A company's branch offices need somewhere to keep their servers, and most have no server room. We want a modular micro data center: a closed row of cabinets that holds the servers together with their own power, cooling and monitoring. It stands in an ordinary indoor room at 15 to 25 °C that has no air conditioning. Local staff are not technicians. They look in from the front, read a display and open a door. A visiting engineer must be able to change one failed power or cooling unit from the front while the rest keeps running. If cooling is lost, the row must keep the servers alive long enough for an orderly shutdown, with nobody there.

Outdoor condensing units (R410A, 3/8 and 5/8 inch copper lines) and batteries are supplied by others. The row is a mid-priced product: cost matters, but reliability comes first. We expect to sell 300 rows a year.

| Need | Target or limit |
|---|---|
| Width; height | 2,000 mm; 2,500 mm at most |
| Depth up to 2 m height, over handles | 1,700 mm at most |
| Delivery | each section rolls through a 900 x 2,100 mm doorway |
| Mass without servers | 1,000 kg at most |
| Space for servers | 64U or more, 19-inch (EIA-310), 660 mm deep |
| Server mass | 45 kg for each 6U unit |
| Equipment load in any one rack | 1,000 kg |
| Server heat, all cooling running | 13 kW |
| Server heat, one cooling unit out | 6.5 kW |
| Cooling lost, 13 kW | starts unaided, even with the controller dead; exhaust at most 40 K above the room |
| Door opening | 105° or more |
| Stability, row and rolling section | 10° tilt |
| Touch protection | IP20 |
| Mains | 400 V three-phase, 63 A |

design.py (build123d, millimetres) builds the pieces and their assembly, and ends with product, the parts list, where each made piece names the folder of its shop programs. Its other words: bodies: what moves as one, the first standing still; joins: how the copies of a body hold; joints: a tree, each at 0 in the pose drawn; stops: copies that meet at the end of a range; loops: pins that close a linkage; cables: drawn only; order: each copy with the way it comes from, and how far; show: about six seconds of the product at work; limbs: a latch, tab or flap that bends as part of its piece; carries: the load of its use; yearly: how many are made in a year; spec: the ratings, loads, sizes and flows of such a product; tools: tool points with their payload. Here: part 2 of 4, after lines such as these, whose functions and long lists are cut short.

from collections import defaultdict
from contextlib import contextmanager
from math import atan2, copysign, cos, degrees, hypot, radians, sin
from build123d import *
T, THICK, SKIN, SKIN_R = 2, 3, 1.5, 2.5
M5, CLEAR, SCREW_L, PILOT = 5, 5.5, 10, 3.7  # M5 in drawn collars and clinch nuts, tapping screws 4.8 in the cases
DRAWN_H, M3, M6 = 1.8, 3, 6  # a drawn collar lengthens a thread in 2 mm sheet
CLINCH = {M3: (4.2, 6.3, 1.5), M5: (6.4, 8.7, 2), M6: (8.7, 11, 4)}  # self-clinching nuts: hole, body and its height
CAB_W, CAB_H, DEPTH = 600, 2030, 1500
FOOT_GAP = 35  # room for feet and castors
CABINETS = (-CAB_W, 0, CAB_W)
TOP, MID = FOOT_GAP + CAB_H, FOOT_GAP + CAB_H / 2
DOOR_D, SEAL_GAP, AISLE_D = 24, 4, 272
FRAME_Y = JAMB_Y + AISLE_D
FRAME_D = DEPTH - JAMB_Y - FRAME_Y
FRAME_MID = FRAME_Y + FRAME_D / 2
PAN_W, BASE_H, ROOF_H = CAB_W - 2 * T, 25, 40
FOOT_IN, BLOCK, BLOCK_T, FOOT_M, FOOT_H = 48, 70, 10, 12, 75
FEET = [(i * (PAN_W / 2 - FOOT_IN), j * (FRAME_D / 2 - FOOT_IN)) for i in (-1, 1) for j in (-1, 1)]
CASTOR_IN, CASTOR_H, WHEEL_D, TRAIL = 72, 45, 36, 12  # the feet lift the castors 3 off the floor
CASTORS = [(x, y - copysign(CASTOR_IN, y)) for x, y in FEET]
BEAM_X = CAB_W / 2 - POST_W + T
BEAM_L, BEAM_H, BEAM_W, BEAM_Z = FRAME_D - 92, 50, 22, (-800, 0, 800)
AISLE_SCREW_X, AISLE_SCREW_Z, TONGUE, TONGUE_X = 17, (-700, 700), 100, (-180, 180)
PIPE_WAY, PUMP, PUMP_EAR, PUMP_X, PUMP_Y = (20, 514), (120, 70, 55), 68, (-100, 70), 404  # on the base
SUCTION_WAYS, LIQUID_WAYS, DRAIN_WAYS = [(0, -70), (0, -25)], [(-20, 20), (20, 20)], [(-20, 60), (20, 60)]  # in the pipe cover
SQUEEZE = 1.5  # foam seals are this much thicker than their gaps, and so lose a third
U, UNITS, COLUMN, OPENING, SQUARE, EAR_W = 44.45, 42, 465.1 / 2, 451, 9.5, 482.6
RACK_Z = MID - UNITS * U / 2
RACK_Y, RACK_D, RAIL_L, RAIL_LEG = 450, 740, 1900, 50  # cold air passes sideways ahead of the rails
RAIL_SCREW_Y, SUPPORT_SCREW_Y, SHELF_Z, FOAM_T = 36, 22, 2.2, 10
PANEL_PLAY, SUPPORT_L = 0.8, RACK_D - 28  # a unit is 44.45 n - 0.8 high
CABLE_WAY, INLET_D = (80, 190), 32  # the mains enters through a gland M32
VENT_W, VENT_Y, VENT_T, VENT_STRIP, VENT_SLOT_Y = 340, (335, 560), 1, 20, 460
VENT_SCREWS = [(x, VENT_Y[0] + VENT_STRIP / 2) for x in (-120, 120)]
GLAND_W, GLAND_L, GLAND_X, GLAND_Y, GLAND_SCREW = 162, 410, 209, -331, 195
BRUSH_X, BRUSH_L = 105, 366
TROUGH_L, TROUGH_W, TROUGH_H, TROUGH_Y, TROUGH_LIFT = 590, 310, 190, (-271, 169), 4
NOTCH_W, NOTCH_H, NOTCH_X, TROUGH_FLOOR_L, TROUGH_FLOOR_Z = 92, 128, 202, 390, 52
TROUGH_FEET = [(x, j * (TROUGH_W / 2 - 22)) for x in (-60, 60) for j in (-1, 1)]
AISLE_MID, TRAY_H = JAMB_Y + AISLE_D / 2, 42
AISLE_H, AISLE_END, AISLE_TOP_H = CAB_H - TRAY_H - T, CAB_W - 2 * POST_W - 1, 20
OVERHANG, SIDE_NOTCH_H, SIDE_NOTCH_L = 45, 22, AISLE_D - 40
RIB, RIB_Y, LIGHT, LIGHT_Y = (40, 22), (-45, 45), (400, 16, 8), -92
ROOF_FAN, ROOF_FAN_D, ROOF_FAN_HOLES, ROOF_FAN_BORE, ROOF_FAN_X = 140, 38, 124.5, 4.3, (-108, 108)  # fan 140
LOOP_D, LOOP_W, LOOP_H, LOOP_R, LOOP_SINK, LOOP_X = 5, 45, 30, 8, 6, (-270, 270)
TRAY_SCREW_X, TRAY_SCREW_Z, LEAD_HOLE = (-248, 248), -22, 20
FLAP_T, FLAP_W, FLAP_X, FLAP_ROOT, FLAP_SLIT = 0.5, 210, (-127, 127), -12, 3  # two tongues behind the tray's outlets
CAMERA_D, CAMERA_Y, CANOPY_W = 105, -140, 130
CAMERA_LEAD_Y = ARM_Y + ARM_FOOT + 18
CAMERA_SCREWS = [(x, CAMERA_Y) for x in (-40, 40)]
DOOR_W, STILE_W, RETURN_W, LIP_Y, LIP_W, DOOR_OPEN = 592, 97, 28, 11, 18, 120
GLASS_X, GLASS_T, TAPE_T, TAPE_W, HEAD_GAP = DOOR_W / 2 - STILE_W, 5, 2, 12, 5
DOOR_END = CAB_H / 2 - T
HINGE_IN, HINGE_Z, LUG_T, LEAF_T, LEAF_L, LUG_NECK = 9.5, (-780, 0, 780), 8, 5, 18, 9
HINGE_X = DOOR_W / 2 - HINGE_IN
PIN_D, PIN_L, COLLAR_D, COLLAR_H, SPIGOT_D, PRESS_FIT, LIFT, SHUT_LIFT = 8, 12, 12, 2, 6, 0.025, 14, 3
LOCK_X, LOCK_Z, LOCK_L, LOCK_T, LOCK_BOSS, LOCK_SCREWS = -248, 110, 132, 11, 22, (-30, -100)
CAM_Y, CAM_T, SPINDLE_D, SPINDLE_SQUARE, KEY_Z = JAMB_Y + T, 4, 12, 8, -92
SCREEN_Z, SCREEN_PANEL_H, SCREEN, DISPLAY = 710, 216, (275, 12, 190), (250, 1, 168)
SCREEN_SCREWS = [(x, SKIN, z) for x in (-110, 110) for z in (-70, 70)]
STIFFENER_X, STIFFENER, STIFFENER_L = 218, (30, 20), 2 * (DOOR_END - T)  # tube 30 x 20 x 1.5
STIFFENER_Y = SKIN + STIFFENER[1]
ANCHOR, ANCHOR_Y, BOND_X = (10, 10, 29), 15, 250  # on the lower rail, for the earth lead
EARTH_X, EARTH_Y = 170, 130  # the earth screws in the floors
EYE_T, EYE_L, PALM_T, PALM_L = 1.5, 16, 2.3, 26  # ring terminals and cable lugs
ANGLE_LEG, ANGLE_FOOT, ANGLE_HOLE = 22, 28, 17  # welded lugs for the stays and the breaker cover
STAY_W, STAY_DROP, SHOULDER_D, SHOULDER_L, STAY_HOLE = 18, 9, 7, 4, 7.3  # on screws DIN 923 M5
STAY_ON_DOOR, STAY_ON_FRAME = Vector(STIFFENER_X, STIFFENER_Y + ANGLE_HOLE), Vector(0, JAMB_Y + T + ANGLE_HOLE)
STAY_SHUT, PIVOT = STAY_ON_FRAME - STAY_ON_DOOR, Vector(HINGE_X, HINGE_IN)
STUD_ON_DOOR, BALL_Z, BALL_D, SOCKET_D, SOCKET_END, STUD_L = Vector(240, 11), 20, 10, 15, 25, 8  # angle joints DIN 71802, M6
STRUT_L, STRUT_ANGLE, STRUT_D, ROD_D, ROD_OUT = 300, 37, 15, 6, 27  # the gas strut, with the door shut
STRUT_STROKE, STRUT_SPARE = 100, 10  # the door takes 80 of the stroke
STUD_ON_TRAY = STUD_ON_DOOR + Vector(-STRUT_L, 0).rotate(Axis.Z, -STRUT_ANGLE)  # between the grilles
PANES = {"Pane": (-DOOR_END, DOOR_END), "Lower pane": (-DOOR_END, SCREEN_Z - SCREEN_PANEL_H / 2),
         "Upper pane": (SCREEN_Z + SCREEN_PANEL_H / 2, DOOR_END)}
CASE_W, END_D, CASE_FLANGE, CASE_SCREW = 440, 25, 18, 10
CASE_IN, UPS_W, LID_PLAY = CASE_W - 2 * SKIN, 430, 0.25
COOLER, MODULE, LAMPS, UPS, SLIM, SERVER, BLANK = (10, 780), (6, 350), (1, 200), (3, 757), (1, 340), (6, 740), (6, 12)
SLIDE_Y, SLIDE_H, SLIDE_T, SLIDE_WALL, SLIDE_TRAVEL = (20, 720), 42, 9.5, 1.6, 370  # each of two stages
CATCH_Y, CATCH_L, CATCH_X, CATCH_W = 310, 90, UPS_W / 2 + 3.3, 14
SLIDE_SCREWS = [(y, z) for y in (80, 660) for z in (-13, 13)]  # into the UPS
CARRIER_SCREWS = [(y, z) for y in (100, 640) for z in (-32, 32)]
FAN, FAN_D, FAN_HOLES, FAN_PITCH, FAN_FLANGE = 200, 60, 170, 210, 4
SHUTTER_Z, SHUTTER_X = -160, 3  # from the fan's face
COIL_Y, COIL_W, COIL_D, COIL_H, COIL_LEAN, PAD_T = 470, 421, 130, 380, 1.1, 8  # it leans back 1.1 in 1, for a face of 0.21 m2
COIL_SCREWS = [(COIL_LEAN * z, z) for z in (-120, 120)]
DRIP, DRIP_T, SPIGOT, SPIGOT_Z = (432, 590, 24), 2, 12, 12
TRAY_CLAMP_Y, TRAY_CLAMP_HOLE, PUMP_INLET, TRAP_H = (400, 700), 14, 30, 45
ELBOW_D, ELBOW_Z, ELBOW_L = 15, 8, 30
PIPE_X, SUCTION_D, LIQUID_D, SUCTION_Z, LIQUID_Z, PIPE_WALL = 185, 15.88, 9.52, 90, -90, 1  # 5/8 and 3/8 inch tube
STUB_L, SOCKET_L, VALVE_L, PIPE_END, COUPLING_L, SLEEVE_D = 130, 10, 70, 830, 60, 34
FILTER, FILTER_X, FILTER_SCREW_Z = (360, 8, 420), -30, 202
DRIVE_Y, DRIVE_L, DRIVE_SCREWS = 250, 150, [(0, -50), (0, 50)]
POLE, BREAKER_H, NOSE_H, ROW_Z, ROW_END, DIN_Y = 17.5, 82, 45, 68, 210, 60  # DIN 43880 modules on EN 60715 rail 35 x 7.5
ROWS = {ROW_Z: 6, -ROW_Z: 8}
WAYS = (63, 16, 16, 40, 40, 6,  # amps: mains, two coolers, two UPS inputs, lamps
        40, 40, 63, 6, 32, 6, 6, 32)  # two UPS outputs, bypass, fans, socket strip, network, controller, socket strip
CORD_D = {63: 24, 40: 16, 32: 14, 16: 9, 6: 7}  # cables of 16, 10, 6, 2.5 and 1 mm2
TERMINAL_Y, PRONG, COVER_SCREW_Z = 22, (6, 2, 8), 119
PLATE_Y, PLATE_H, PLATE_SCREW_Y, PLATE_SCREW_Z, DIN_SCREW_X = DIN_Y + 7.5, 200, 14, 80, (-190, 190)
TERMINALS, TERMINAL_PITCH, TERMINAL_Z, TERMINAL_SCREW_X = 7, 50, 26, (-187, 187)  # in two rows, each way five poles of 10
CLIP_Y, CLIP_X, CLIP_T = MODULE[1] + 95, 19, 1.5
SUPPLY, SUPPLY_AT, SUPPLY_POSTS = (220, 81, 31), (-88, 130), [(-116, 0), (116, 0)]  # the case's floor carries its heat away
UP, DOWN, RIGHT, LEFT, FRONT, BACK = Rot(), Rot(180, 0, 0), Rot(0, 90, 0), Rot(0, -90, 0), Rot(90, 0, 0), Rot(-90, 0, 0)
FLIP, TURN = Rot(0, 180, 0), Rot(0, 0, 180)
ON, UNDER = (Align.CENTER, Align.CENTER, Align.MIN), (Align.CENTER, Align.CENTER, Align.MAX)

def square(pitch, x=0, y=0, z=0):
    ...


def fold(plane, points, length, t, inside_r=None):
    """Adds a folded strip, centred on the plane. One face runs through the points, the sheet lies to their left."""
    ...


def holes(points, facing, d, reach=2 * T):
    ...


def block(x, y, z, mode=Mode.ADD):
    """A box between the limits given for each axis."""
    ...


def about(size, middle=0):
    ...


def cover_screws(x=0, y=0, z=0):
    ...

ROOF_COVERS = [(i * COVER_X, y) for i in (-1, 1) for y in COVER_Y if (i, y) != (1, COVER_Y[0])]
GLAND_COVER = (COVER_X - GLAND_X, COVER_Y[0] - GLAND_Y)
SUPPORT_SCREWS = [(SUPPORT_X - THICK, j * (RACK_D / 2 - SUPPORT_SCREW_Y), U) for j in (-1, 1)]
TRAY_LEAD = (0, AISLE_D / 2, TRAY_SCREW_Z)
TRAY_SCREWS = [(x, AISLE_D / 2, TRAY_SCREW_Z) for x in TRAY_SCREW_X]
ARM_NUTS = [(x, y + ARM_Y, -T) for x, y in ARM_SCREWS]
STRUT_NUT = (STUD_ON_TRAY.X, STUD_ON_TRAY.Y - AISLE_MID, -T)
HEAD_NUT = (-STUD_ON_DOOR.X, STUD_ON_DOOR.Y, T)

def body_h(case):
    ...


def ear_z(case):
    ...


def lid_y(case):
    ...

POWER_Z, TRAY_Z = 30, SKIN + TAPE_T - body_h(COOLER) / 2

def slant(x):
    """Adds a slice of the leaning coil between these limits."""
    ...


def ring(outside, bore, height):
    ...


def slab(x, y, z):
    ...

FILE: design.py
def make_cable_lug():
    with BuildPart() as lug:
        Cylinder(6, PALM_T, align=ON)
        block((-14, 0), about(12), (0, PALM_T))
        with Locations(Pos(-12, 0, 4.3) * LEFT):
            Cylinder(4.2, PALM_L - 12, align=ON)
        holes([(-PALM_L, 0, 4.3)], LEFT, 5.8, 11)
        holes([(0, 0)], UP, CLEAR)
    return lug.part

def cable_clip(d):
    with BuildPart() as clip:
        with Locations(Pos(0, 0, d / 2 + CLIP_T) * FRONT):
            Cylinder(d / 2 + CLIP_T, 12)
        block((0, CLIP_X + 6), about(12), (0, CLIP_T))
        holes([(0, 0, d / 2 + CLIP_T)], FRONT, d, 12)
        holes([(CLIP_X, 0)], UP, CLEAR)
    return clip.part


def make_stay_screw():
    with BuildPart() as screw:
        Cylinder(M5 / 2, 7, align=UNDER)
        Cylinder(SHOULDER_D / 2, SHOULDER_L, align=ON)
        with Locations((0, 0, SHOULDER_L)):
            Cylinder(5.5, 2.7, align=ON)
        block(about(11), about(1.2), (SHOULDER_L + 1.4, SHOULDER_L + 3), Mode.SUBTRACT)
    return screw.part


def hexagon(across, height, mode=Mode.ADD, z=0):
    with BuildSketch(Plane.XY.offset(z)) as section:
        RegularPolygon(across / 2, 6, major_radius=False)
    extrude(section.sketch, amount=height, mode=mode)


def nut(across, bore, height):
    with BuildPart() as part:
        hexagon(across, height)
        Hole(bore / 2)
    return part.part


def make_foot():
    """Set with a key from inside the cabinet."""
    with BuildPart() as foot:
        Cylinder(18, 6, align=ON)
        Cylinder(FOOT_M / 2, FOOT_H, align=ON)
        hexagon(6, -6, Mode.SUBTRACT, FOOT_H)
    return foot.part


def make_castor():
    with BuildPart() as castor:
        Cylinder(FOOT_M / 2, BLOCK_T, align=ON)
        hexagon(30, -3)
        Cylinder(5, 6, align=UNDER)
    return castor.part


AXLE = (0, TRAIL, WHEEL_D / 2 - CASTOR_H)


def make_castor_fork():
    with BuildPart() as fork:
        block(about(44), (-16, TRAIL + 8), (AXLE[2] - 8, -3))
        block(about(38), (-16, TRAIL + 8), (AXLE[2] - 8, -7), Mode.SUBTRACT)
        holes([(0, 0, 0)], UP, 10.1, 6)
        with Locations(Pos(AXLE) * RIGHT):
            Cylinder(4, 44)
    return fork.part


def make_castor_wheel():
    with BuildPart() as wheel:
        with Locations(Pos(AXLE) * RIGHT):
            Cylinder(WHEEL_D / 2, 37.6)
        holes([AXLE], RIGHT, 8.1, 20)
    return wheel.part


def make_inlet_gland():
    with BuildPart() as gland:
        hexagon(40, 30)
        Cylinder(INLET_D / 2, 11, align=UNDER)
        Hole(CORD_D[WAYS[0]] / 2)
    return gland.part


def clinch_nut(size):
    shank, body, height = CLINCH[size]
    with BuildPart() as clinch:
        Cylinder(body / 2, height, align=ON)
        Cylinder(shank / 2, 0.9, align=UNDER)
        Hole(size / 2)
    return clinch.part


def make_roof_fan():  # the frame of a radial fan: inlet ring, four posts, and the cross that carries the motor
    with BuildPart() as frame:
        with BuildSketch():
            RectangleRounded(ROOF_FAN, ROOF_FAN, 6)
        extrude(amount=-8)
        Cone(48, ROOF_FAN / 2 - 2, 8, align=UNDER, mode=Mode.SUBTRACT)
        with Locations(*square(ROOF_FAN_HOLES)):
            Cylinder(6, ROOF_FAN_D, align=UNDER)
        with Locations((0, 0, -ROOF_FAN_D)):
            with PolarLocations(0, 2, 45, 180):
                Box(ROOF_FAN_HOLES * 2 ** 0.5, 8, 3, align=ON)
            Cylinder(ROOF_FAN / 5, 3, align=ON)
            Cylinder(3, 20, align=ON)
        holes(square(ROOF_FAN_HOLES), UP, ROOF_FAN_BORE, ROOF_FAN_D)
    return frame.part


def make_roof_fan_rotor():
    radius, height = ROOF_FAN / 2 - 4, ROOF_FAN_D - 13
    with BuildPart() as rotor:
        with Locations((0, 0, 3.2 - ROOF_FAN_D)):
            with PolarLocations(radius - 12, 7):  # backward-leaning blades
                Box(46, 1.5, height, rotation=(0, 0, -55), align=ON)
            Cylinder(radius, height, align=ON, mode=Mode.INTERSECT)
            Cylinder(radius, 1.5, align=ON)
            Cylinder(ROOF_FAN / 6, height, align=ON)
            Hole(3.05, 17)
    return rotor.part


def make_cooler_fan():
    """Two sprung blades in its barrel shut against the seat when it stops."""
    seat = SHUTTER_Z - 0.5
    with BuildPart() as frame:
        with BuildSketch():
            RectangleRounded(FAN + 6, FAN + 6, 6)
        extrude(amount=-FAN_FLANGE)
        Cylinder(FAN / 2, -seat, align=UNDER)
        Hole(FAN / 2 - 3)
        Cylinder(FAN / 5, 4, align=UNDER)
        with PolarLocations(0, 2, 45, 180):
            Box(FAN, 5, 4, align=UNDER)
        Hole(3.05)
        holes(square(FAN_HOLES), UP, CLEAR, FAN_FLANGE)
        add(Pos(0, 0, seat - 3) * ring(FAN, FAN - 12, 3))
        block(about(8), about(FAN - 4), (seat - 3, seat - 1.2))
        block(about(2 * SHUTTER_X - 1), about(FAN - 4), about(3, SHUTTER_Z + 40))  # the open blades lie on this
        holes([(i * SHUTTER_X, 0, SHUTTER_Z) for i in (-1, 1)], FRONT, 3.2, FAN / 2 - 0.5)
    return frame.part


def make_shutter_blade():
    with BuildPart() as blade:
        with Locations((-SHUTTER_X, 0)):
            Cylinder(FAN / 2 - 4, 1)
        split(bisect_by=Plane.YZ)
        with Locations(FRONT):
            Cylinder(1.5, FAN - 2)
    return blade.part


def make_cooler_fan_rotor():
    with BuildPart() as rotor:
        with Locations((0, 0, -FAN_D / 2 - 2)):
            with PolarLocations(FAN / 3, 7):
                Box(FAN / 3, FAN_D - 2, 2, rotation=(38, 0, 0))
            Cylinder(FAN / 2 - 5, FAN_D, mode=Mode.INTERSECT)
            Cylinder(FAN / 5, FAN_D - 4.2)
        with Locations((0, 0, -1)):
            Cylinder(3, 5, align=UNDER)
    return rotor.part


def make_fan_guard():
    wire = 2
    with BuildPart() as guard:
        with BuildSketch(Plane.XZ):
            with Locations(*[(r, 1.4 * wire) for r in range(19, FAN // 2 + 1, 10)]):
                Circle(wire / 2)
        revolve(axis=Axis.Z)
        with PolarLocations(0, 2, 45, 180):
            Box(FAN_HOLES * 2 ** 0.5, 2 * wire, wire, align=ON)
        with Locations(*square(FAN_HOLES)):
            Cylinder(5.5, wire, align=ON)
        holes(square(FAN_HOLES), UP, CLEAR)
    return guard.part


def make_lock_body():
    with BuildPart() as body:
        with BuildSketch(Plane.XZ):
            with Locations((0, 17 - LOCK_L / 2)):
                RectangleRounded(32, LOCK_L, 10)
        extrude(amount=LOCK_T)
        with Locations(BACK):
            Cylinder(LOCK_BOSS / 2, CAM_Y - 0.1, align=ON)
        holes([(0, 0, 0)], BACK, SPINDLE_D + 0.1, CAM_Y)
        block((-LOCK_BOSS, 2), (CAM_Y - 3.5, CAM_Y), (-LOCK_BOSS, 2), Mode.SUBTRACT)  # quarter-turn stop
        holes([(0, 0, z) for z in LOCK_SCREWS], FRONT, M5, LOCK_T - 1)
    return body.part


def make_handle():
    face = LOCK_T + 0.1
    with BuildPart() as handle:
        with BuildSketch(Plane.XZ.offset(face)):
            with Locations((0, 17 - LOCK_L / 2)):
                RectangleRounded(24, LOCK_L - 8, 9)
        extrude(amount=9)
        fillet(handle.faces().sort_by(Axis.Y)[0].edges(), 3)
        with Locations(Pos(0, -face) * BACK):
            Cylinder(SPINDLE_D / 2, face + CAM_Y, align=ON)
        block(about(SPINDLE_SQUARE), (CAM_Y, CAM_Y + CAM_T - 0.3), about(SPINDLE_SQUARE))  # short, so that the screw clamps the cam
        block((-10, 0), (CAM_Y - 3, CAM_Y), about(4))
        holes([(0, CAM_Y, 0)], BACK, M5, 12)
        holes([(0, -face - 9, KEY_Z)], FRONT, 14, 6)
    return handle.part


def make_key_barrel():
    with BuildPart() as barrel:
        with Locations(Pos(0, -LOCK_T - 3.1, KEY_Z) * FRONT):
            Cylinder(7, 7, align=ON)
            with Locations((0, 0, 7)):
                Box(1.5, 8, 6, mode=Mode.SUBTRACT)
    return barrel.part


def make_cam():
    with BuildPart() as cam:
        block((-34, 9), (0, CAM_T), about(18))
        fillet(cam.edges().filter_by(Axis.Y), 5)
        with BuildSketch(Plane.YZ):
            Polygon((0, 9), (0, -1), (2.5, 9), align=None)  # lead-in that draws the seal tight
        extrude(amount=-34, dir=(1, 0, 0), mode=Mode.SUBTRACT)
        block(about(SPINDLE_SQUARE), (0, CAM_T), about(SPINDLE_SQUARE), Mode.SUBTRACT)
    return cam.part


def make_ball_stud():
    with BuildPart() as stud:
        Cylinder(M6 / 2, STUD_L, align=UNDER)
        hexagon(11, 6)
        Cylinder(M6 / 2, BALL_Z, align=ON)
        with Locations((0, 0, BALL_Z)):
            Sphere(BALL_D / 2)
    return stud.part

def ball_socket():
    """Adds a socket about the origin, with its shank along x."""
    Sphere(SOCKET_D / 2)
    with Locations(RIGHT):
        Cylinder(5, SOCKET_END, align=ON)
    Sphere(BALL_D / 2 + 0.05, mode=Mode.SUBTRACT)
    Cylinder(M6 / 2 + 0.6, SOCKET_D, align=UNDER, mode=Mode.SUBTRACT)


TUBE_END, GUIDE_L, PISTON_L = STRUT_L - SOCKET_END - ROD_OUT, 15, 8


def make_strut_tube():
    with BuildPart() as tube:
        ball_socket()
        with Locations(Pos(SOCKET_END, 0) * RIGHT):
            Cylinder(STRUT_D / 2, TUBE_END - SOCKET_END, align=ON)
        chamfer(tube.edges().filter_by(GeomType.CIRCLE).filter_by(lambda edge: edge.radius == STRUT_D / 2 and edge.arc_center.X > BALL_D), 1.5)
        with Locations(Pos(TUBE_END - GUIDE_L, 0) * LEFT):
            Cylinder(STRUT_D / 2 - 1, STRUT_STROKE + PISTON_L, align=ON, mode=Mode.SUBTRACT)
        holes([(TUBE_END, 0)], RIGHT, ROD_D + 0.1, GUIDE_L)
    return tube.part


def make_strut_rod():
    length = ROD_OUT + GUIDE_L + STRUT_STROKE - STRUT_SPARE
    with BuildPart() as rod:
        ball_socket()
        with Locations(Pos(SOCKET_END, 0) * RIGHT):
            Cylinder(ROD_D / 2, length, align=ON)
        with Locations(Pos(SOCKET_END + length, 0) * RIGHT):
            Cylinder(STRUT_D / 2 - 1.05, PISTON_L, align=ON)
    return rod.part


def make_door_seal():
    width, height = DOOR_W - 2 * RETURN_W, CAB_H - 38
    with BuildPart() as seal:
        with BuildSketch(Plane.XZ):
            Rectangle(width + 16, height + 16)
            Rectangle(width, height, mode=Mode.SUBTRACT)
        extrude(amount=-SQUEEZE * SEAL_GAP)
    return seal.part


def make_hinge_foam():  # shuts the door's hollow round the hinge notches; 30 thick, drawn as squeezed
    inner, hollow, span = DOOR_W / 2 - RETURN_W, (SKIN, DOOR_D - SKIN), 2 * HINGE_Z[-1] + 80
    with BuildPart() as foam:
        block((inner, DOOR_W / 2 - SKIN), hollow, about(span + 16))
        chamfer(foam.faces().sort_by(Axis.X)[-1].edges().filter_by(Axis.Z), 1.5)
        block((inner + 8, DOOR_W / 2), hollow, about(span), Mode.SUBTRACT)
    return foam.part


def make_pane(name):
    low, high = PANES[name]
    return slab(about(2 * GLASS_X - 4), (LIP_Y - TAPE_T - GLASS_T, LIP_Y - TAPE_T), (low + TAPE_T, high - HEAD_GAP))


def make_tape(name):
    low, high = PANES[name]
    return slab(about(TAPE_W), (LIP_Y - TAPE_T, LIP_Y), (low + TAPE_T, high - HEAD_GAP))


def glazing_strip(height):
    return slab(about(2 * GLASS_X - 4), (LIP_Y - TAPE_T - GLASS_T, LIP_Y - TAPE_T), (0, height))


def make_screen():
    with BuildPart() as screen:
        block(about(SCREEN[0]), (-SCREEN[1], 0), about(SCREEN[2]))
        fillet(screen.edges().filter_by(Axis.Y), 6)
        block(about(DISPLAY[0] + 3), (-SCREEN[1], DISPLAY[1] - SCREEN[1]), about(DISPLAY[2] + 3), Mode.SUBTRACT)
        holes(SCREEN_SCREWS, FRONT, M5, SCREW_L + 2)
    return screen.part


def make_camera():
    with BuildPart() as camera:
        Cylinder(CAMERA_D / 2, 30, align=UNDER)
        chamfer(camera.edges().sort_by(Axis.Z)[0], 10)
        holes([(x, 0) for x, _ in CAMERA_SCREWS], UP, M5, SCREW_L)
    return camera.part


def make_dome():
    with BuildPart() as dome:
        with Locations((0, 0, -24)):
            Sphere(40)
        split(bisect_by=Plane.XY.offset(-30), keep=Keep.BOTTOM)
    return dome.part


def sealed_unit(case, screw_z, width=CASE_W, height=None):
    """Adds the body and the rack ears (EIA-310) of a bought unit."""
    block(about(width), (0, case[1]), about(height or case[0] * U - PANEL_PLAY))
    block(about(EAR_W), (-T, 0), about(case[0] * U - PANEL_PLAY))
    holes([(i * COLUMN, 0, z) for i in (-1, 1) for z in screw_z], FRONT, 7)


UPS_BEZEL, UPS_DISPLAY_X, UPS_SCREW_Z, FERRULE_L, UPS_TURNS = 24, -140, -U, 14, 11


def make_ups():
    with BuildPart() as ups:
        block(about(UPS_W), (-UPS_BEZEL, 0), about(body_h(UPS)))
        chamfer(ups.faces().sort_by(Axis.Y)[0].edges(), 7)
        sealed_unit(UPS, [UPS_SCREW_Z], UPS_W, body_h(UPS))
        holes([(i * UPS_W / 2, y, z) for i in (-1, 1) for y, z in SLIDE_SCREWS], RIGHT, M5, SCREW_L)
        with BuildSketch(Plane.XZ.offset(UPS_BEZEL)):
            with Locations((65, 0)), HexLocations(9, 18, 5):
                RegularPolygon(7.5, 6, major_radius=False)
        extrude(amount=-5, mode=Mode.SUBTRACT)
        with BuildSketch(Plane.XZ.offset(UPS_BEZEL - 5)):  # the display's panel, with bowed sides
            with Locations((UPS_DISPLAY_X, 0)):
                Ellipse(66, 100)
                Rectangle(140, 108, mode=Mode.INTERSECT)
        extrude(amount=7)
        for i in (-1, 1):
            block(about(8, i * COLUMN), (-40, -T), (-25, 60))
            block(about(8, i * COLUMN), (-32, -T), (-17, 52), Mode.SUBTRACT)
            with Locations(Pos(i * COLUMN, 0, UPS_SCREW_Z) * FRONT):  # ferrule of a captive screw
                Cylinder(6, FERRULE_L, align=ON)
                Hole(3.5, FERRULE_L - T)
                Hole(2.3, FERRULE_L)
    return ups.part


def make_ups_screw():
    with BuildPart() as screw:
        Cylinder(7, 6, align=ON)
        Cylinder(2.2, T + UPS_TURNS, align=UNDER)
        with Locations((0, 0, -T - UPS_TURNS)):
            Cylinder(3, 9, align=UNDER)
        block(about(14), about(1.2), (4.5, 6), Mode.SUBTRACT)
    return screw.part


SLIDE_X = (UPS_W / 2, UPS_W / 2 + SLIDE_T - 2 * SLIDE_WALL - 0.2)  # of the inner member
CATCH_TIP = CATCH_Y + CATCH_L


def slide_member(k):
    """Adds the middle (1) or outer (2) channel of a telescopic slide; the balls are left out"""
    web, half = SLIDE_X[1] + k * (SLIDE_WALL + 0.1), SLIDE_H / 2 + k * (SLIDE_WALL + 0.1)
    block((SLIDE_X[0] + 1, web), SLIDE_Y, about(2 * half))
    block((SLIDE_X[0], web - SLIDE_WALL), SLIDE_Y, about(2 * (half - SLIDE_WALL)), Mode.SUBTRACT)
    holes([(web, y, z) for y, z in SLIDE_SCREWS], RIGHT, 11)
    return web


def make_slide_outer():
    with BuildPart() as outer:
        web = slide_member(2)
        block((web - SLIDE_WALL, web), (SLIDE_Y[1] - SLIDE_TRAVEL - 30, SLIDE_Y[1] - 10), about(8.4), Mode.SUBTRACT)  # ends the first stage
        for y, z in CARRIER_SCREWS:
            block((web - 4, web), about(24, y), about(16, z))
        holes([(web, y, z) for y, z in CARRIER_SCREWS], RIGHT, M5)
    return outer.part


def make_slide_middle():
    with BuildPart() as middle:
        web = slide_member(1)
        block((web, web + SLIDE_WALL), (SLIDE_Y[1] - 30, SLIDE_Y[1] - 10), about(8))
        block((SLIDE_X[0] + 1, web), (SLIDE_Y[1], SLIDE_Y[1] + 2), about(SLIDE_H))
        block((CATCH_X + 1.2, web), (SLIDE_Y[0], CATCH_TIP - SLIDE_TRAVEL), about(CATCH_W))  # the catch meets this
    return middle.part


def make_slide_inner():
    with BuildPart() as inner:
        block(SLIDE_X, SLIDE_Y, about(SLIDE_H))
        block((SLIDE_X[0] + SLIDE_WALL, SLIDE_X[1]), SLIDE_Y, about(SLIDE_H - 2 * SLIDE_WALL), Mode.SUBTRACT)
        block(SLIDE_X, (CATCH_Y, CATCH_TIP + 16), about(CATCH_W + 4), Mode.SUBTRACT)
        block((SLIDE_X[0], CATCH_X + 1), (CATCH_Y - 10, CATCH_Y), about(CATCH_W))
        holes([(SLIDE_X[0], y, z) for y, z in SLIDE_SCREWS], RIGHT, CLEAR)
    return inner.part


def make_slide_catch():  # holds the UPS right out, until a finger presses this leaf in
    with BuildPart() as catch:
        with BuildSketch():
            with Locations((CATCH_X, CATCH_Y)):
                Polygon((0, 0), (1, 0), (1, CATCH_L), (2.6, CATCH_L), (2.6, CATCH_L + 3), (1, CATCH_L + 12), (0, CATCH_L + 12), align=None)
        extrude(amount=CATCH_W / 2, both=True)
    return catch.part


def make_snap_blank():
    with BuildPart() as blank:
        block(about(EAR_W), (-2.5, 0), about(U - PANEL_PLAY))
        with Locations(*[(i * COLUMN, 3, z) for i in (-1, 1) for z in ear_z(SLIM)]):
            Box(SQUARE, 6, SQUARE - 1)
    return blank.part


def slim_unit(supplies, ports):
    with BuildPart() as unit:
        sealed_unit(SLIM, ear_z(SLIM))
        with BuildSketch(Plane.XZ.offset(T)):
            with Locations(*[(106 * k - 163, 0) for k in range(supplies)]):  # each with its fan
                Rectangle(102, 38)
                Rectangle(99, 35, mode=Mode.SUBTRACT)
                with Locations((15, 0)):
                    Circle(15)
                    Circle(6, mode=Mode.SUBTRACT)
                with Locations((-28, 0)):
                    Rectangle(24, 16)
            with Locations((205 - 9 * ports, 0)), GridLocations(18, 17, ports, 2):
                Rectangle(12, 10)
        extrude(amount=-6, mode=Mode.SUBTRACT)
    return unit.part


def make_server():
    with BuildPart() as server:
        sealed_unit(SERVER, ear_z(SERVER))
        with BuildSketch(Plane.XZ.offset(T)):
            with GridLocations(108, 2 * U, 4, 3):
                Rectangle(100, 2 * U - 16)
        extrude(amount=-4, mode=Mode.SUBTRACT)
    return server.part


def make_socket_strip():
    with BuildPart() as strip:
        block((-44, 0), about(44), about(2 * BEAM_Z[-1] - 40))
        block((-T, 0), about(30), about(2 * BEAM_Z[-1] + 24))
        with BuildSketch(Plane.XZ.offset(-22)):
            with Locations((-22, 0)), GridLocations(0, 64, 1, 22):
                Rectangle(24, 17)  # IEC 60320 outlets, facing the rear door
        extrude(amount=18, mode=Mode.SUBTRACT)
        holes([(0, 0, z) for z in BEAM_Z[::2]], RIGHT, CLEAR + 1)
    return strip.part


def make_coil():
    bore, row_y, bend_x = LIQUID_D - 2 * PIPE_WALL, 30, -204
    with BuildPart() as coil:
        for x in range(-193, 172, 12):  # every sixth fin
            slant(about(0.8, x))
        slant((-COIL_W / 2, -198))
        slant((172, COIL_W / 2))
        with Locations(*[Pos(0, COIL_LEAN * z + j * row_y, z) * RIGHT for z in range(-150, 151, 60) for j in (-1, 1)]):
            Cylinder(LIQUID_D / 2, COIL_W - 10)
        for d, z in ((SUCTION_D, SUCTION_Z), (LIQUID_D, LIQUID_Z)):
            y = COIL_LEAN * z
            with Locations(Pos(PIPE_X, y, z) * BACK):
                Cylinder(d / 2 + PIPE_WALL, STUB_L, align=ON)
            holes([(PIPE_X, y + STUB_L, z)], BACK, d + 0.1, SOCKET_L)
            holes([(PIPE_X, y + STUB_L, z)], BACK, bore, STUB_L - row_y + bore)
            holes([((PIPE_X + bend_x) / 2, y + row_y, z)], RIGHT, bore, (PIPE_X - bend_x) / 2)
        holes([(bend_x, row_y, 0)], Rot(-degrees(atan2(COIL_LEAN, 1)), 0, 0), bore, SUCTION_Z * hypot(COIL_LEAN, 1) + bore)  # one circuit is drawn open
        for i, facing in ((1, RIGHT), (-1, LEFT)):
            with Locations(*[Pos(i * COIL_W / 2, y, z) * facing for y, z in COIL_SCREWS]):  # nylon stand-offs
                Cylinder(8, PAD_T - LID_PLAY, align=ON)
            holes([(i * CASE_IN / 2, y, z) for y, z in COIL_SCREWS], facing, M5, SCREW_L)
        holes([(PIPE_X, 0, POWER_Z)], BACK, LEAD_HOLE, COIL_D)
    return coil.part


def coupling(d):  # both halves shut before they part
    with BuildPart() as body:
        Cylinder(d / 2 + 2, COUPLING_L, align=ON)
        hexagon(round(d + 11), COUPLING_L - 30, z=20)
        holes([(0, 0)], UP, d, SOCKET_L)
        Hole(d / 2 - PIPE_WALL)
    return body.part


def make_pump():  # the drain hose ends under the water that stays in its tank: a trap against the fans' suction
    with BuildPart() as pump:
        Box(*PUMP, align=ON)
        holes([(PUMP_INLET, 0, PUMP[2])], UP, ELBOW_D, TRAP_H + 5)
        Box(2 * PUMP_EAR + 16, 20, THICK, align=ON)
        holes([(i * PUMP_EAR, 0) for i in (-1, 1)], UP, CLEAR)
    return pump.part


def make_drain_elbow():  # turns the lower cooler's hose down into its pump, where a bend has no room
    with BuildPart() as elbow:
        with Locations((0, 0, -TRAP_H)):
            Cylinder((ELBOW_D - 0.1) / 2, TRAP_H + 2 * ELBOW_Z, align=ON)
        Cylinder(ELBOW_D / 2 + 1.5, 1, align=ON)
        with Locations(Pos(0, 0, ELBOW_Z) * RIGHT):
            Cylinder((SPIGOT - 0.1) / 2, ELBOW_L, align=ON)
        holes([(ELBOW_L, 0, ELBOW_Z)], RIGHT, SPIGOT - 3, ELBOW_L)
        holes([(0, 0, -TRAP_H)], DOWN, SPIGOT - 1, TRAP_H + ELBOW_Z + SPIGOT / 2)
    return elbow.part


def make_valve():
    with BuildPart() as valve:
        Cylinder(LIQUID_D / 2, VALVE_L, align=ON)
        with Locations((0, 0, VALVE_L)):
            Cylinder(8, 45, align=UNDER)
        with Locations(Pos(0, 0, 40) * FRONT):
            Cylinder(14, 50, align=ON)
        holes([(0, 0, VALVE_L)], UP, LIQUID_D + 0.1, SOCKET_L)
        Hole(2)
    return valve.part


def make_filter():
    with BuildPart() as mat:
        block(about(FILTER[0]), (0, FILTER[1]), about(FILTER[2] - 30))
        block(about(30), (0, T), about(FILTER[2]))
        with BuildSketch(Plane.XZ):
            with GridLocations(86, 94, 4, 4):  # the mesh is left out
                Rectangle(82, 90)
        extrude(amount=-FILTER[1], mode=Mode.SUBTRACT)
        holes([(0, 0, j * FILTER_SCREW_Z) for j in (-1, 1)], FRONT, CLEAR)
    return mat.part


def make_drive():
    with BuildPart() as drive:
        block((-45, 0), about(DRIVE_L), about(130))
        holes([(0, y, z) for y, z in DRIVE_SCREWS], RIGHT, M5, SCREW_L)
    return drive.part


def make_din_rail():
    with BuildPart() as rail:
        fold(Plane.YZ, [(0, -17.5), (0, -12.5), (6.5, -12.5), (6.5, 12.5), (0, 12.5), (0, 17.5)][::-1], 2 * ROW_END + 4, 1)
        holes([(x, 7, 0) for x in DIN_SCREW_X], FRONT, CLEAR)
    return rail.part


def din_module(poles, toggles=True):
    width = poles * POLE - 0.1
    with BuildPart() as module:
        block(about(width), (-44, 5), about(BREAKER_H))
        block(about(width), (-DIN_Y - 5, -44), about(NOSE_H))
        block(about(width), (0, 1), about(35), Mode.SUBTRACT)
        block(about(width), (0, 5), about(31), Mode.SUBTRACT)
        for k in range(poles):
            x = (k - (poles - 1) / 2) * POLE
            block(about(10, x), (-DIN_Y - (13 if toggles else 6), -DIN_Y - 5), (-12, -5))
            with Locations(*[(x, -TERMINAL_Y, j * BREAKER_H / 2) for j in (-1, 1)]):  # screw terminals
                Box(*PRONG[:2], 2 * PRONG[2], mode=Mode.SUBTRACT)
        if not toggles:
            block(about(30), (-DIN_Y - 5, -DIN_Y - 4), (2, 14), Mode.SUBTRACT)  # status window
    return module.part


def comb(row):
    poles = 3 * ROWS[row]
    with BuildPart() as bar:
        block((ROW_END - poles * POLE, ROW_END), about(14), (0, 12))
        with Locations((ROW_END - poles * POLE / 2, 0)), GridLocations(POLE, 0, poles, 1):
            Box(*PRONG, align=UNDER)
    return bar.part


def make_terminal_block():
    with BuildPart() as terminals:
        block(about(TERMINALS * TERMINAL_PITCH), (-20, 25), about(30))
        block(about(2 * TERMINAL_SCREW_X[1] + 16), (0, T), about(40))
        with BuildSketch(Plane.XZ.offset(-25)):
            with GridLocations(TERMINAL_PITCH / 5, 0, 5 * TERMINALS, 1):
                Rectangle(7, 9)
        extrude(amount=3, mode=Mode.SUBTRACT)
        holes([(x, 0, 0) for x in TERMINAL_SCREW_X], FRONT, CLEAR)
    return terminals.part


def panel_part(d, head_d, head_h, length):
    with BuildPart() as part:
        Cylinder(head_d / 2, head_h, align=ON)
        fillet(part.edges().sort_by(Axis.Z)[-1], head_d / 5)
        Cylinder(d / 2, length, align=UNDER)
    return part.part


def make_supply():
    with BuildPart() as supply:
        Box(*SUPPLY, align=ON)
        Box(SUPPLY[0] + 22, 20, THICK, align=ON)
        holes(SUPPLY_POSTS, UP, 3.4)
    return supply.part


def sensor(d, height):
    with BuildPart() as detector:
        with Locations(Pos(0, 0, -15 - d / 2) * LEFT):
            Cylinder(d / 2, height, align=ON)
        chamfer(detector.edges().sort_by(Axis.X)[0], height / 3)
        block((-T, 0), about(30), (-30, 12))
        holes([(0, 0, 0)], RIGHT, CLEAR)
    return detector.part


# ---- Where each copy stands, in the order of assembly

places, bodies, joins, joints, limbs, stops, loops, cables, order = defaultdict(list), {"row": []}, [], [], [], [], [], [], []
benches = [order]
POWER, SIGNAL, EARTH, BLACK, ZINC = "black rubber", "white plastic", "#7fb52a plastic", "#141414 plastic", "zinc steel"


def xyz(vector):
    return [round(c, 3) + 0.0 for c in vector]


def way(spot, move):
    return xyz((spot * Pos(move)).position - spot.position)


def put(pieces, spots, *moves, axes=None):
    """A copy at each spot, of one piece or of all parts of a bought unit. The moves lead out, in these axes or the piece's own."""
    names = []
    for spot in spots if isinstance(spots, list) else [spots]:
        step = []
        for piece in pieces.split(" + "):
            places[piece].append(spot)
            step.append(f"{piece}-{len(places[piece])}")
        benches[-1].append({"put": step, "path": [way(axes or spot, move) for move in moves]} if moves else {"put": step})
        names += step
    return names


@contextmanager
def together():
    """What is put meanwhile goes in at once, the way of the first."""
    benches.append([])
    yield
    steps = benches.pop()
    benches[-1].append({**steps[0], "put": [name for step in steps for name in step["put"]]})


def screws(spot, points, facing, piece="Screw", moves=((0, 0, 20),)):
    with together():
        return put(piece, [spot * Pos(p) * facing for p in points], *moves)


@contextmanager
def aside(name, spot, *moves, **more):
    """What is put meanwhile is built on the bench, and then goes in as one."""
    benches.append([])
    yield
    steps = benches.pop()
    benches[-1] += [{"group": name, "steps": steps}, {"put": ["@" + name], "path": [way(spot, move) for move in moves], **more}]


def join(kind, these, those):
    joins.extend([a, b, kind] for a in these for b in those)


def clinch(sheet, spot, points, facing, size=M5):
    """Presses nuts into the sheet at these points."""
    nuts = screws(spot, points, facing, f"Clinch nut M{size}", [(0, 0, 10)])
    join("press", nuts, sheet)
    return nuts


def hinge(name, on, copies, spot, axis, **more):
    bodies[name] = copies
    joints.append({"name": name, "type": "hinge", "on": on, "moves": name, "at": xyz(spot.position), "axis": way(spot, axis), **more})


def cable(d, finish, spot, points, beyond=(), body="row"):
    """A cable along straight runs with rounded corners: through these points of a body, and on through points of the row."""
    route = [(owner, (spot * Pos(p)).position) for owner, some in ((body, points), ("row", beyond)) for p in some]
    through = []
    for k, ((first, a), (second, b)) in enumerate(zip(route, route[1:])):
        along, corner = (b - a).normalized(), min(5 * d, (b - a).length / 2.2)
        through += [[first, xyz(a + along * corner * (k > 0)), xyz(along)], [second, xyz(b - along * corner * (k < len(route) - 2)), xyz(along)]]
    cables.append({"d": d, "finish": finish, "through": through})


def wire_screw(spot, eye="Ring terminal", t=EYE_T):
    """A screw with an eye under its head; the lead leaves toward -x."""
    return put(eye, spot, (0, 0, 20)) + put("Screw", spot * Pos(0, 0, t), (0, 0, 20))


def corners(spot, x, y):
    return [spot * turn * Pos(x, -y) for turn in (UP, FLIP, DOWN, TURN)]


FRONT_STAY_Z, REAR_STAY_Z = (CAB_H / 2 - lintel - STAY_DROP for lintel in (TRAY_H + AISLE_TOP_H, ROOF_H))


def door_lugs(door, jamb, lintel, stay_z):
    """What a door hangs on, and the lug for its stay."""
    spots = [door * Pos(HINGE_X, HINGE_IN, z) for z in HINGE_Z]
    lugs = put("Frame lug", spots, (0, -30, 0))
    join("weld", lugs, [jamb])
    for lug, spot in zip(lugs, spots):
        join("press", put("Hinge pin", spot, (0, 0, 20)), [lug])
    join("weld", put("Stay lug", door * Pos(STAY_ON_FRAME) * Pos(0, -ANGLE_HOLE, stay_z), (0, 0, -40), (0, -100, 0)), lintel)

def supports(piece, x, units):
    """A pair of rails for each unit; returns the pairs."""
    pairs = []
    for u in units:
        spots = [Pos(x, RACK_Y + RACK_D / 2, RACK_Z + u * U) * turn for turn in (UP, TURN)]
        pairs.append([])
        for spot, out in zip(spots, (-1, 1)):
            pairs[-1] += put(piece, spot, (-100, 0, 0), (0, out * 1000, 0))
            screws(spot, SUPPORT_SCREWS, LEFT, moves=[(0, 0, 100), (0, out * 1400, 0)])
    return pairs


FLOOR_Z = FOOT_GAP + BASE_H
PIPE_COVER, LEAK_SENSOR = Pos(0, FRAME_MID, FLOOR_Z) * Pos(PIPE_WAY) * Rot(0, 0, 90), (195, FRAME_MID + PUMP_Y, FLOOR_Z)


def cabinet(name, x):
    """Frame, rails and baffles; returns the rails and the roof."""
    middle, floor, ceiling = (Pos(x, FRAME_MID, z) for z in (MID, FLOOR_Z, TOP))
    base = put("Base", floor)
    join("weld", put("Foot block", [floor * Pos((Vector(a) + b) / 2) * Pos(0, 0, -T) for a, b in zip(FEET, CASTORS)], (0, 0, -40)), base)  # MIG welds
    posts = put("Post", corners(middle, CAB_W / 2, FRAME_D / 2), (0, -100, 0))
    for turn, pair in ((UP, posts[::2]), (FLIP, posts[1::2])):
        join("weld", put("Beam", [middle * turn * Pos(BEAM_X, 0, z) for z in BEAM_Z], (60, 0, 0)), pair)
    roof = put("Roof", ceiling, (0, 0, 60))
    join("weld", base + roof, posts)
    door_lugs(Pos(x, DEPTH, MID) * TURN, posts[3], roof, REAR_STAY_Z)
    screws(Pos(x, FRAME_MID), FEET, UP, "Foot", [(0, 0, -80)])
    screws(floor, FEET, UP, "Foot nut")
    for k, p in enumerate(CASTORS, 1):
        spot = floor * Pos(*p, -T - BLOCK_T)
        _, fork, wheel = put("Castor + Castor fork + Castor wheel", spot, (0, 0, -40))
        hinge(f"{name} castor {k}", "row", [fork], spot, (0, 0, 1))
        hinge(f"{name} wheel {k}", f"{name} castor {k}", [wheel], spot * Pos(AXLE), (1, 0, 0))
    wire_screw(Pos(x - EARTH_X, DEPTH - EARTH_Y, FLOOR_Z) * TURN)
    wire_screw(Pos(x + EARTH_X, DEPTH - EARTH_Y, FLOOR_Z), "Cable lug", PALM_T)
    rail_spots = corners(Pos(x, RACK_Y + RACK_D / 2, MID), BEAM_X, RACK_D / 2)
    rails = put("Mounting rail", rail_spots, (-100, 0, 0), (0, -400, 0))
    for spot in rail_spots:
        screws(spot, [(-T, RAIL_SCREW_Y, z) for z in BEAM_Z], LEFT, moves=[(0, 0, 100), (0, -400, 0)])
    if x:
        put("Cable cover", Pos(x, 0) * PIPE_COVER, (0, 0, 30))
    else:
        with aside("pipe cover", UP, (0, 0, 30)):
            cover = put("Pipe cover", PIPE_COVER)
            join("snap", put("Grommet", [PIPE_COVER * Pos(*p, T) for p in LIQUID_WAYS + DRAIN_WAYS], (0, 0, 20)), cover)
        pumps = []
        for pump_x in PUMP_X:
            pumps += put("Condensate pump", floor * Pos(pump_x, PUMP_Y), (0, 0, 30))
            screws(floor, [(pump_x + i * PUMP_EAR, PUMP_Y, THICK) for i in (-1, 1)], UP)
        join("glue", put("Drain elbow", floor * Pos(PUMP_X[0] + PUMP_INLET, PUMP_Y, PUMP[2]), (0, 0, TRAP_H + 10)), pumps[:1])  # solvent-cemented
        join("glue", put("Leak sensor", Pos(LEAK_SENSOR), (0, 0, 30)), base)
    screws(Pos(x, 0) * PIPE_COVER, cover_screws(z=T), UP)
    behind = Pos(x, RACK_Y + T, MID)
    for spot, rail in zip((behind * Pos(BEAM_X, 0), behind * Pos(-BEAM_X, FOAM_T) * TURN), rails):
        join("glue", put("Side foam", spot, (60, 0, 0)), [rail])
    join("glue", put("Sill foam", behind, (0, 100, 0)), base)
    join("glue", put("Head foam", behind, (0, 100, 0)), roof)
    if x < CABINETS[-1]:
        join("glue", put("Bay seal", middle * Pos(PAN_W / 2, 0), (30, 0, 0)), base + roof)
    return rails, roof


def roof_fittings(name, x):
    ceiling = Pos(x, FRAME_MID, TOP)
    gland = ceiling * Pos(GLAND_X, GLAND_Y)
    with aside(name + " gland plate", UP, (0, 0, 30)):
        plate = put("Gland plate", gland)
        clinch(plate, gland, cover_screws(*GLAND_COVER), DOWN)
        join("glue", put("Brush strip", ceiling * Pos(BRUSH_X, GLAND_Y), (0, 0, -20)), plate)
    screws(gland, [(0, j * GLAND_SCREW, T) for j in (-1, 1)], UP)
    for k, spot in enumerate([gland * Pos(*GLAND_COVER, T)] + [ceiling * Pos(p) for p in ROOF_COVERS]):
        if x == 0 and k == len(ROOF_COVERS):
            with aside("mains inlet", UP, (0, 0, 30)):
                put("Inlet cover", spot)
                put("Inlet gland", spot * Pos(0, 0, T), (0, 0, 20))
                put("Gland nut", spot * DOWN, (0, 0, 20))
        else:
            put("Cable cover", spot, (0, 0, 30))
        screws(spot, cover_screws(z=T), UP)
    root = VENT_Y[0] + VENT_STRIP + 3
    limbs.append({"name": name + " vent", "of": put("Vent flap", ceiling, (0, 0, 30))[0], "box": [[-VENT_W, root, -1], [VENT_W, VENT_Y[1] + 1, VENT_T + 1]],
                  "at": [x, FRAME_MID + root, TOP + VENT_T / 2], "axis": [1, 0, 0], "range": [0, 30]})
    put("Vent strip", ceiling * Pos(0, 0, VENT_T), (0, 0, 30))
    screws(ceiling, [(*p, VENT_T + T) for p in VENT_SCREWS], UP)
    for k, y in enumerate(TROUGH_Y, 1):
        spot = ceiling * Pos(0, y)
        with aside(f"{name} trough {k}", UP, (0, 0, 100)):  # spot welds
            floor = put("Trough floor", spot * Pos(0, 0, TROUGH_FLOOR_Z))
            join("weld", put("Trough divider", spot * Pos(0, 0, TROUGH_FLOOR_Z), (0, 0, 30)), floor)
            join("weld", put("Trough wall", [spot, spot * TURN], (0, -60, 0)), floor)
        screws(spot, [(*p, SKIN) for p in TROUGH_FEET], UP)


def fan(name, pieces, spot, *moves):
    frame, rotor = put(pieces, spot, *moves)
    hinge(name, "row", [rotor], spot, (0, 0, 1))
    return frame


def aisle(name, x, roof):
    """Aisle frame, light, flap and fan tray."""
    middle, deck = Pos(x, AISLE_MID, FOOT_GAP + AISLE_H / 2), Pos(x, AISLE_MID, TOP - TRAY_H)
    floor, tray = Pos(x, AISLE_MID, FLOOR_Z + T), Pos(x, AISLE_MID, TOP)
    with aside(name + " aisle", UP, (0, -400, 0)):  # MIG welds
        top = put("Aisle top", deck)
        sides = [put("Aisle end" if x * i > 0 else "Aisle side", middle * turn * Pos(CAB_W / 2, 0), (60, 0, 0))[0] for i, turn in ((1, UP), (-1, TURN))]
        sill = put("Aisle floor", floor, (0, 0, -60))
        join("weld", top + sill, sides)
        join("weld", put("Floor rib", [floor * Pos(0, y, -T - RIB[1]) * DOWN for y in RIB_Y], (0, 0, 40)), sill)
        door_lugs(Pos(x, 0, MID), sides[0], top, FRONT_STAY_Z)
        join("glue", put("Aisle light", deck * Pos(0, LIGHT_Y, -T), (0, 0, -60)), top)
    screws(Pos(x, FRAME_Y - T, MID), [(i * (CAB_W / 2 - AISLE_SCREW_X), 0, z) for i in (-1, 1) for z in AISLE_SCREW_Z], FRONT)
    screws(floor, [(x, (AISLE_D + TONGUE) / 2 + 25) for x in TONGUE_X], UP)
    wire_screw(floor * Pos(EARTH_X, EARTH_Y - AISLE_MID))
    flap = put("Inlet flap", tray, (0, -30, 0))
    join("glue", flap, roof)
    root = FLAP_ROOT - 1
    limbs.extend({"name": f"{name} flap {k}", "of": flap[0], "box": [[middle - FLAP_W / 2 - 1, 0, -TRAY_H], [middle + FLAP_W / 2 + 1, AISLE_D, root]],
                  "at": [x + middle, FRAME_Y - FLAP_T / 2, TOP + root], "axis": [1, 0, 0], "range": [0, 70]} for k, middle in enumerate(FLAP_X, 1))
    with aside(name + " fan tray", UP, (0, 0, 60)):
        pan = put("Fan tray", tray)
        clinch(pan, tray, ARM_NUTS, DOWN)
        clinch(pan, tray, [STRUT_NUT], DOWN, M6)
        clinch(pan, tray * Pos(0, -FLAP_T - T), TRAY_SCREWS, FRONT)
        join("weld", put("Loop", [tray * Pos(x, 0) for x in LOOP_X], (0, 0, 20)), pan)
        join("snap", put("Tray grommet", tray * Pos(0, CAMERA_LEAD_Y), (0, 0, 20)), pan)
        for k, fan_x in enumerate(ROOF_FAN_X, 1):
            fan(f"{name} roof fan {k}", "Roof fan + Roof fan rotor", tray * Pos(fan_x, 0, -T), (0, 0, -60))
            screws(tray, square(ROOF_FAN_HOLES, fan_x), UP, "Roof fan screw")
    behind, way_in = tray * Pos(0, T), [(0, 0, OVERHANG + 20), (0, 120, 0), (0, 0, -400)]
    screws(behind, TRAY_SCREWS, BACK, moves=way_in)
    join("snap", put("Tray grommet", behind * Pos(TRAY_LEAD) * BACK, *way_in), roof)


def gas_strut(name, spot):
    """Swings the door open once its handle is turned, and slows it before the stay stops it. Returns the stud on the door."""
    on_tray, on_door = (spot * Pos(p) * Pos(0, 0, CAB_H / 2) for p in (STUD_ON_TRAY, STUD_ON_DOOR))
    base, tip = (stud * Pos(0, 0, BALL_Z) * Rot(0, 0, -STRUT_ANGLE) for stud in (on_tray, on_door))
    with together():
        studs = put("Ball stud", [on_tray, on_door], (0, 0, 30))
        tube, rod = put("Strut tube", base), put("Strut rod", tip * TURN)
    hinge(name + " strut", "row", tube, base, (0, 0, 1))
    hinge(name + " strut rod", name + " strut", rod, base, (1, 0, 0), type="slide")
    loops.append({"between": [name + " strut rod", name], "type": "ball", "at": xyz(tip.position), "axis": [0, 0, 1]})
    return studs[1:]


def door(name, spot, stay_z, panes=()):
    """A door with these panes, which are set once it hangs, or a solid one."""
    lock, panel, pivot = spot * Pos(LOCK_X, 0, LOCK_Z), spot * Pos(0, 0, SCREEN_Z), spot * Pos(PIVOT)
    anchor, sill = spot * Pos(BOND_X, ANCHOR_Y, -DOOR_END), Pos(0, 0, -CAB_H / 2)
    with aside(name, spot, (0, 0, LIFT), (0, -100, 0), turn={"at": xyz(pivot.position), "axis": [0, 0, 1], "angle": 90}):  # TIG welds
        skin = put("Hinge stile" if panes else "Rear door", spot)
        leaf = put("Door lug", [pivot * Pos(0, 0, z + COLLAR_H) for z in HINGE_Z], (-34, 0, 0), (0, 40, 0))
        join("weld", skin, leaf)
        rails = put("Door rail", spot * sill, (0, 0, -40))
        skin += put("Lock stile", spot, (-60, 0, 0)) if panes else []
        boxes = put("Door stiffener", [spot * Pos(i * STIFFENER_X, SKIN + STIFFENER[1] / 2) for i in (1, -1)], (0, 0, 30), (0, 40, 0))
        if panes:
            with aside(name + " head", spot, (0, 0, 40)):
                rails += put("Head rail", spot * FLIP * sill)
                leaf += clinch(rails[1:], spot * FLIP * sill, [HEAD_NUT], UP, M6)
        else:
            rails += put("Door rail", spot * FLIP * sill, (0, 0, -40))
        join("weld", rails, skin)
        for box, stile in zip(boxes, (skin[0], skin[-1])):
            join("weld", [box], [stile])
        leaf += put("Door anchor", anchor, (0, 0, 40), (0, 40, 0))
        join("weld", leaf[-1:], rails[:1])
        leaf += put("Stay lug", spot * Pos(STIFFENER_X, STIFFENER_Y, stay_z + THICK) * FLIP, (0, 30, 0))
        join("weld", leaf[-1:], boxes[:1])
        sills = rails[:]
        if len(panes) > 1:
            sills[1:1] = put("Screen panel", panel, (0, -30, 0))
            join("weld", sills[1:2], skin)
            leaf += sills[1:2] + put("Touchscreen + Display", panel, (0, -30, 0)) + screws(panel, SCREEN_SCREWS, BACK)
        leaf += wire_screw(anchor * Pos(0, 0, ANCHOR[2]) * Rot(0, 0, -90))
        leaf += put("Hinge foam", spot, (-30, 0, 0), (0, 40, 0))
        join("glue", leaf[-1:], skin[:1])
        seal = put("Door seal", spot * Pos(0, DOOR_D), (0, 30, 0))
        join("glue", seal, skin)
        body, *handle = put("Lock body + Handle + Key barrel", lock, (0, -60, 0))
        leaf += skin + rails + boxes + seal + [body] + screws(lock, [(0, SKIN, z) for z in LOCK_SCREWS], BACK)
    way_in = [(200, 0, 0), (0, -200, 0)] if panes else [(100, 0, 0), (0, 75, 0), (2000, 0, 0)]  # cam and stay are fitted with the door open
    handle += put("Cam", lock * Pos(0, CAM_Y), (0, CAM_T + 1, 0), *way_in)
    handle += put("Cam screw", lock * Pos(0, CAM_Y + CAM_T) * BACK, (0, 12, 0), *way_in, axes=spot)
    ends = [spot * Pos(p) * Pos(0, 0, stay_z) for p in (STAY_ON_DOOR, STAY_ON_FRAME)]
    link = ends[0] * Pos(0, 0, -(SHOULDER_L + THICK) / 2) * Rot(0, 0, degrees(atan2(STAY_SHUT.Y, STAY_SHUT.X)))
    way_in = [(0, 0, -30), (-60, 0, 0), (0, -200, 0)] if panes else [(0, 0, -30), (0, 90, 0), (2000, 0, 0)]
    stay = put("Door stay", link, *way_in, axes=spot)
    on_door, on_frame = put("Stay screw", [end * DOWN for end in ends], *way_in, axes=spot)
    for pane, (below, above) in zip(panes, zip(sills, sills[1:])):
        low, high = PANES[pane]
        tapes = put(pane + " tape", [spot * Pos(i * (GLASS_X - LIP_W + TAPE_W / 2 + 1), 0) for i in (1, -1)], (0, -30, 0))
        beds = put("Setting strip", spot * Pos(0, 0, low), (0, -30, 0)) + put("Head strip", spot * Pos(0, 0, high) * FLIP, (0, -30, 0))
        glass = put(pane, spot, (0, -30, 0))
        for bed, end, tape, stile in zip(beds, (below, above), tapes, skin):
            join("glue", [bed], [end])
            join("glue", [tape], [stile] + glass)
        leaf += tapes + beds + glass
    hinge(name, "row", leaf + [on_door], pivot, (0, 0, 1), range=[0, DOOR_OPEN], after={name + " handle": 90}, holds_by="hand")  # open, it lifts off once stay, strut and leads are undone
    if panes:
        bodies[name] += gas_strut(name, spot)
    hinge(name + " handle", name, handle, lock, (0, -1, 0), range=[0, 90], holds_by=[body, handle[0]])
    hinge(name + " stay", name, stay, link, (0, 0, 1))
    loops.append({"between": [name + " stay", "row"], "type": "slot", "at": xyz((link * Pos(STAY_SHUT.length, 0)).position), "axis": [0, 0, 1], "along": way(link, (1, 0, 0))})
    stops.append({"joint": name, "at": DOOR_OPEN, "between": [stay[0], on_frame]})
    stops.extend({"joint": name + " handle", "at": at, "between": [body, handle[0]]} for at in (0, 90))
    eye, floor = ANCHOR[2] + 2 - DOOR_END, BASE_H + (T if panes else 0) + 2 - CAB_H / 2
    cable(3, EARTH, spot, [(BOND_X, ANCHOR_Y + EYE_L, eye), (BOND_X, 55, eye)],
          [(EARTH_X + 30, 80, floor + 100), (EARTH_X - 50, 80, floor + 60), (EARTH_X - 50, EARTH_Y, floor), (EARTH_X - EYE_L, EARTH_Y, floor)], name)


def bay(u, case, x=0):
    return Pos(x, RACK_Y, RACK_Z + (u + case[0] / 2) * U)


def cage_nuts(spot, heights, rails):
    for i, rail in zip((1, -1), rails):
        way_in = [(0, 0, -3), (-i * 100, 0, 0), (0, 0, 300)]
        join("clamp", screws(spot, [(i * COLUMN, T, z) for z in heights], FRONT, "Cage nut", way_in), [rail])


def ear_screws(spot, heights, t):
    screws(spot, [(i * COLUMN, -t, z) for i in (-1, 1) for z in heights], FRONT, "Rack screw")


def side_screws(spot, points, piece="Screw", sides=(1, -1), x=CASE_W / 2):
    return [name for i in sides for name in screws(spot, [(i * x, y, z) for y, z in points], RIGHT if i > 0 else LEFT, piece)]


def open_case(spot, case, floor, side, back, front=None, leads=()):
    """Floor, sides and ends, plug- and spot-welded; returns the floor, the sides and the back."""
    pan = put(floor, spot * Pos(0, 0, -body_h(case) / 2) * FLIP)
    sides = put(side, [spot, spot * FLIP], (40, 0, 0))
    ends = put(back, spot * Pos(0, case[1]) * BACK, (0, 0, 40))
    ends += put(front, spot * Pos(0, -SKIN) * FRONT, (0, 0, 40)) if front else []
    join("weld", pan + ends, sides)
    join("snap", put("Grommet", [spot * Pos(0, case[1]) * BACK * Pos(p) for p in leads], (0, 0, 20)), ends[:1])
    return pan, sides, ends[:1]


def close_case(spot, case, lid):
    put(lid, spot * Pos(0, 0, body_h(case) / 2), (0, 0, 40))
    side_screws(spot, [(y, body_h(case) / 2 - CASE_SCREW) for y in lid_y(case)], "Tapping screw")


def cooler_fan(name, spot):
    with together():
        frame = fan(name, "Cooler fan + Cooler fan rotor", spot, (0, 0, 200))
        for k, turn in enumerate((UP, TURN), 1):
            pin = spot * turn * Pos(SHUTTER_X, 0, SHUTTER_Z)
            blade = put("Shutter blade", pin)
            hinge(f"{name} shutter {k}", "row", blade, pin, (0, -1, 0), range=[0, 90], holds_by="load")
            stops.extend({"joint": f"{name} shutter {k}", "at": at, "between": blade + [frame]} for at in (0, 90))
    put("Fan guard", spot, (0, 0, 20))
    screws(spot, square(FAN_HOLES, z=2), UP, "Fan screw, thread lock")
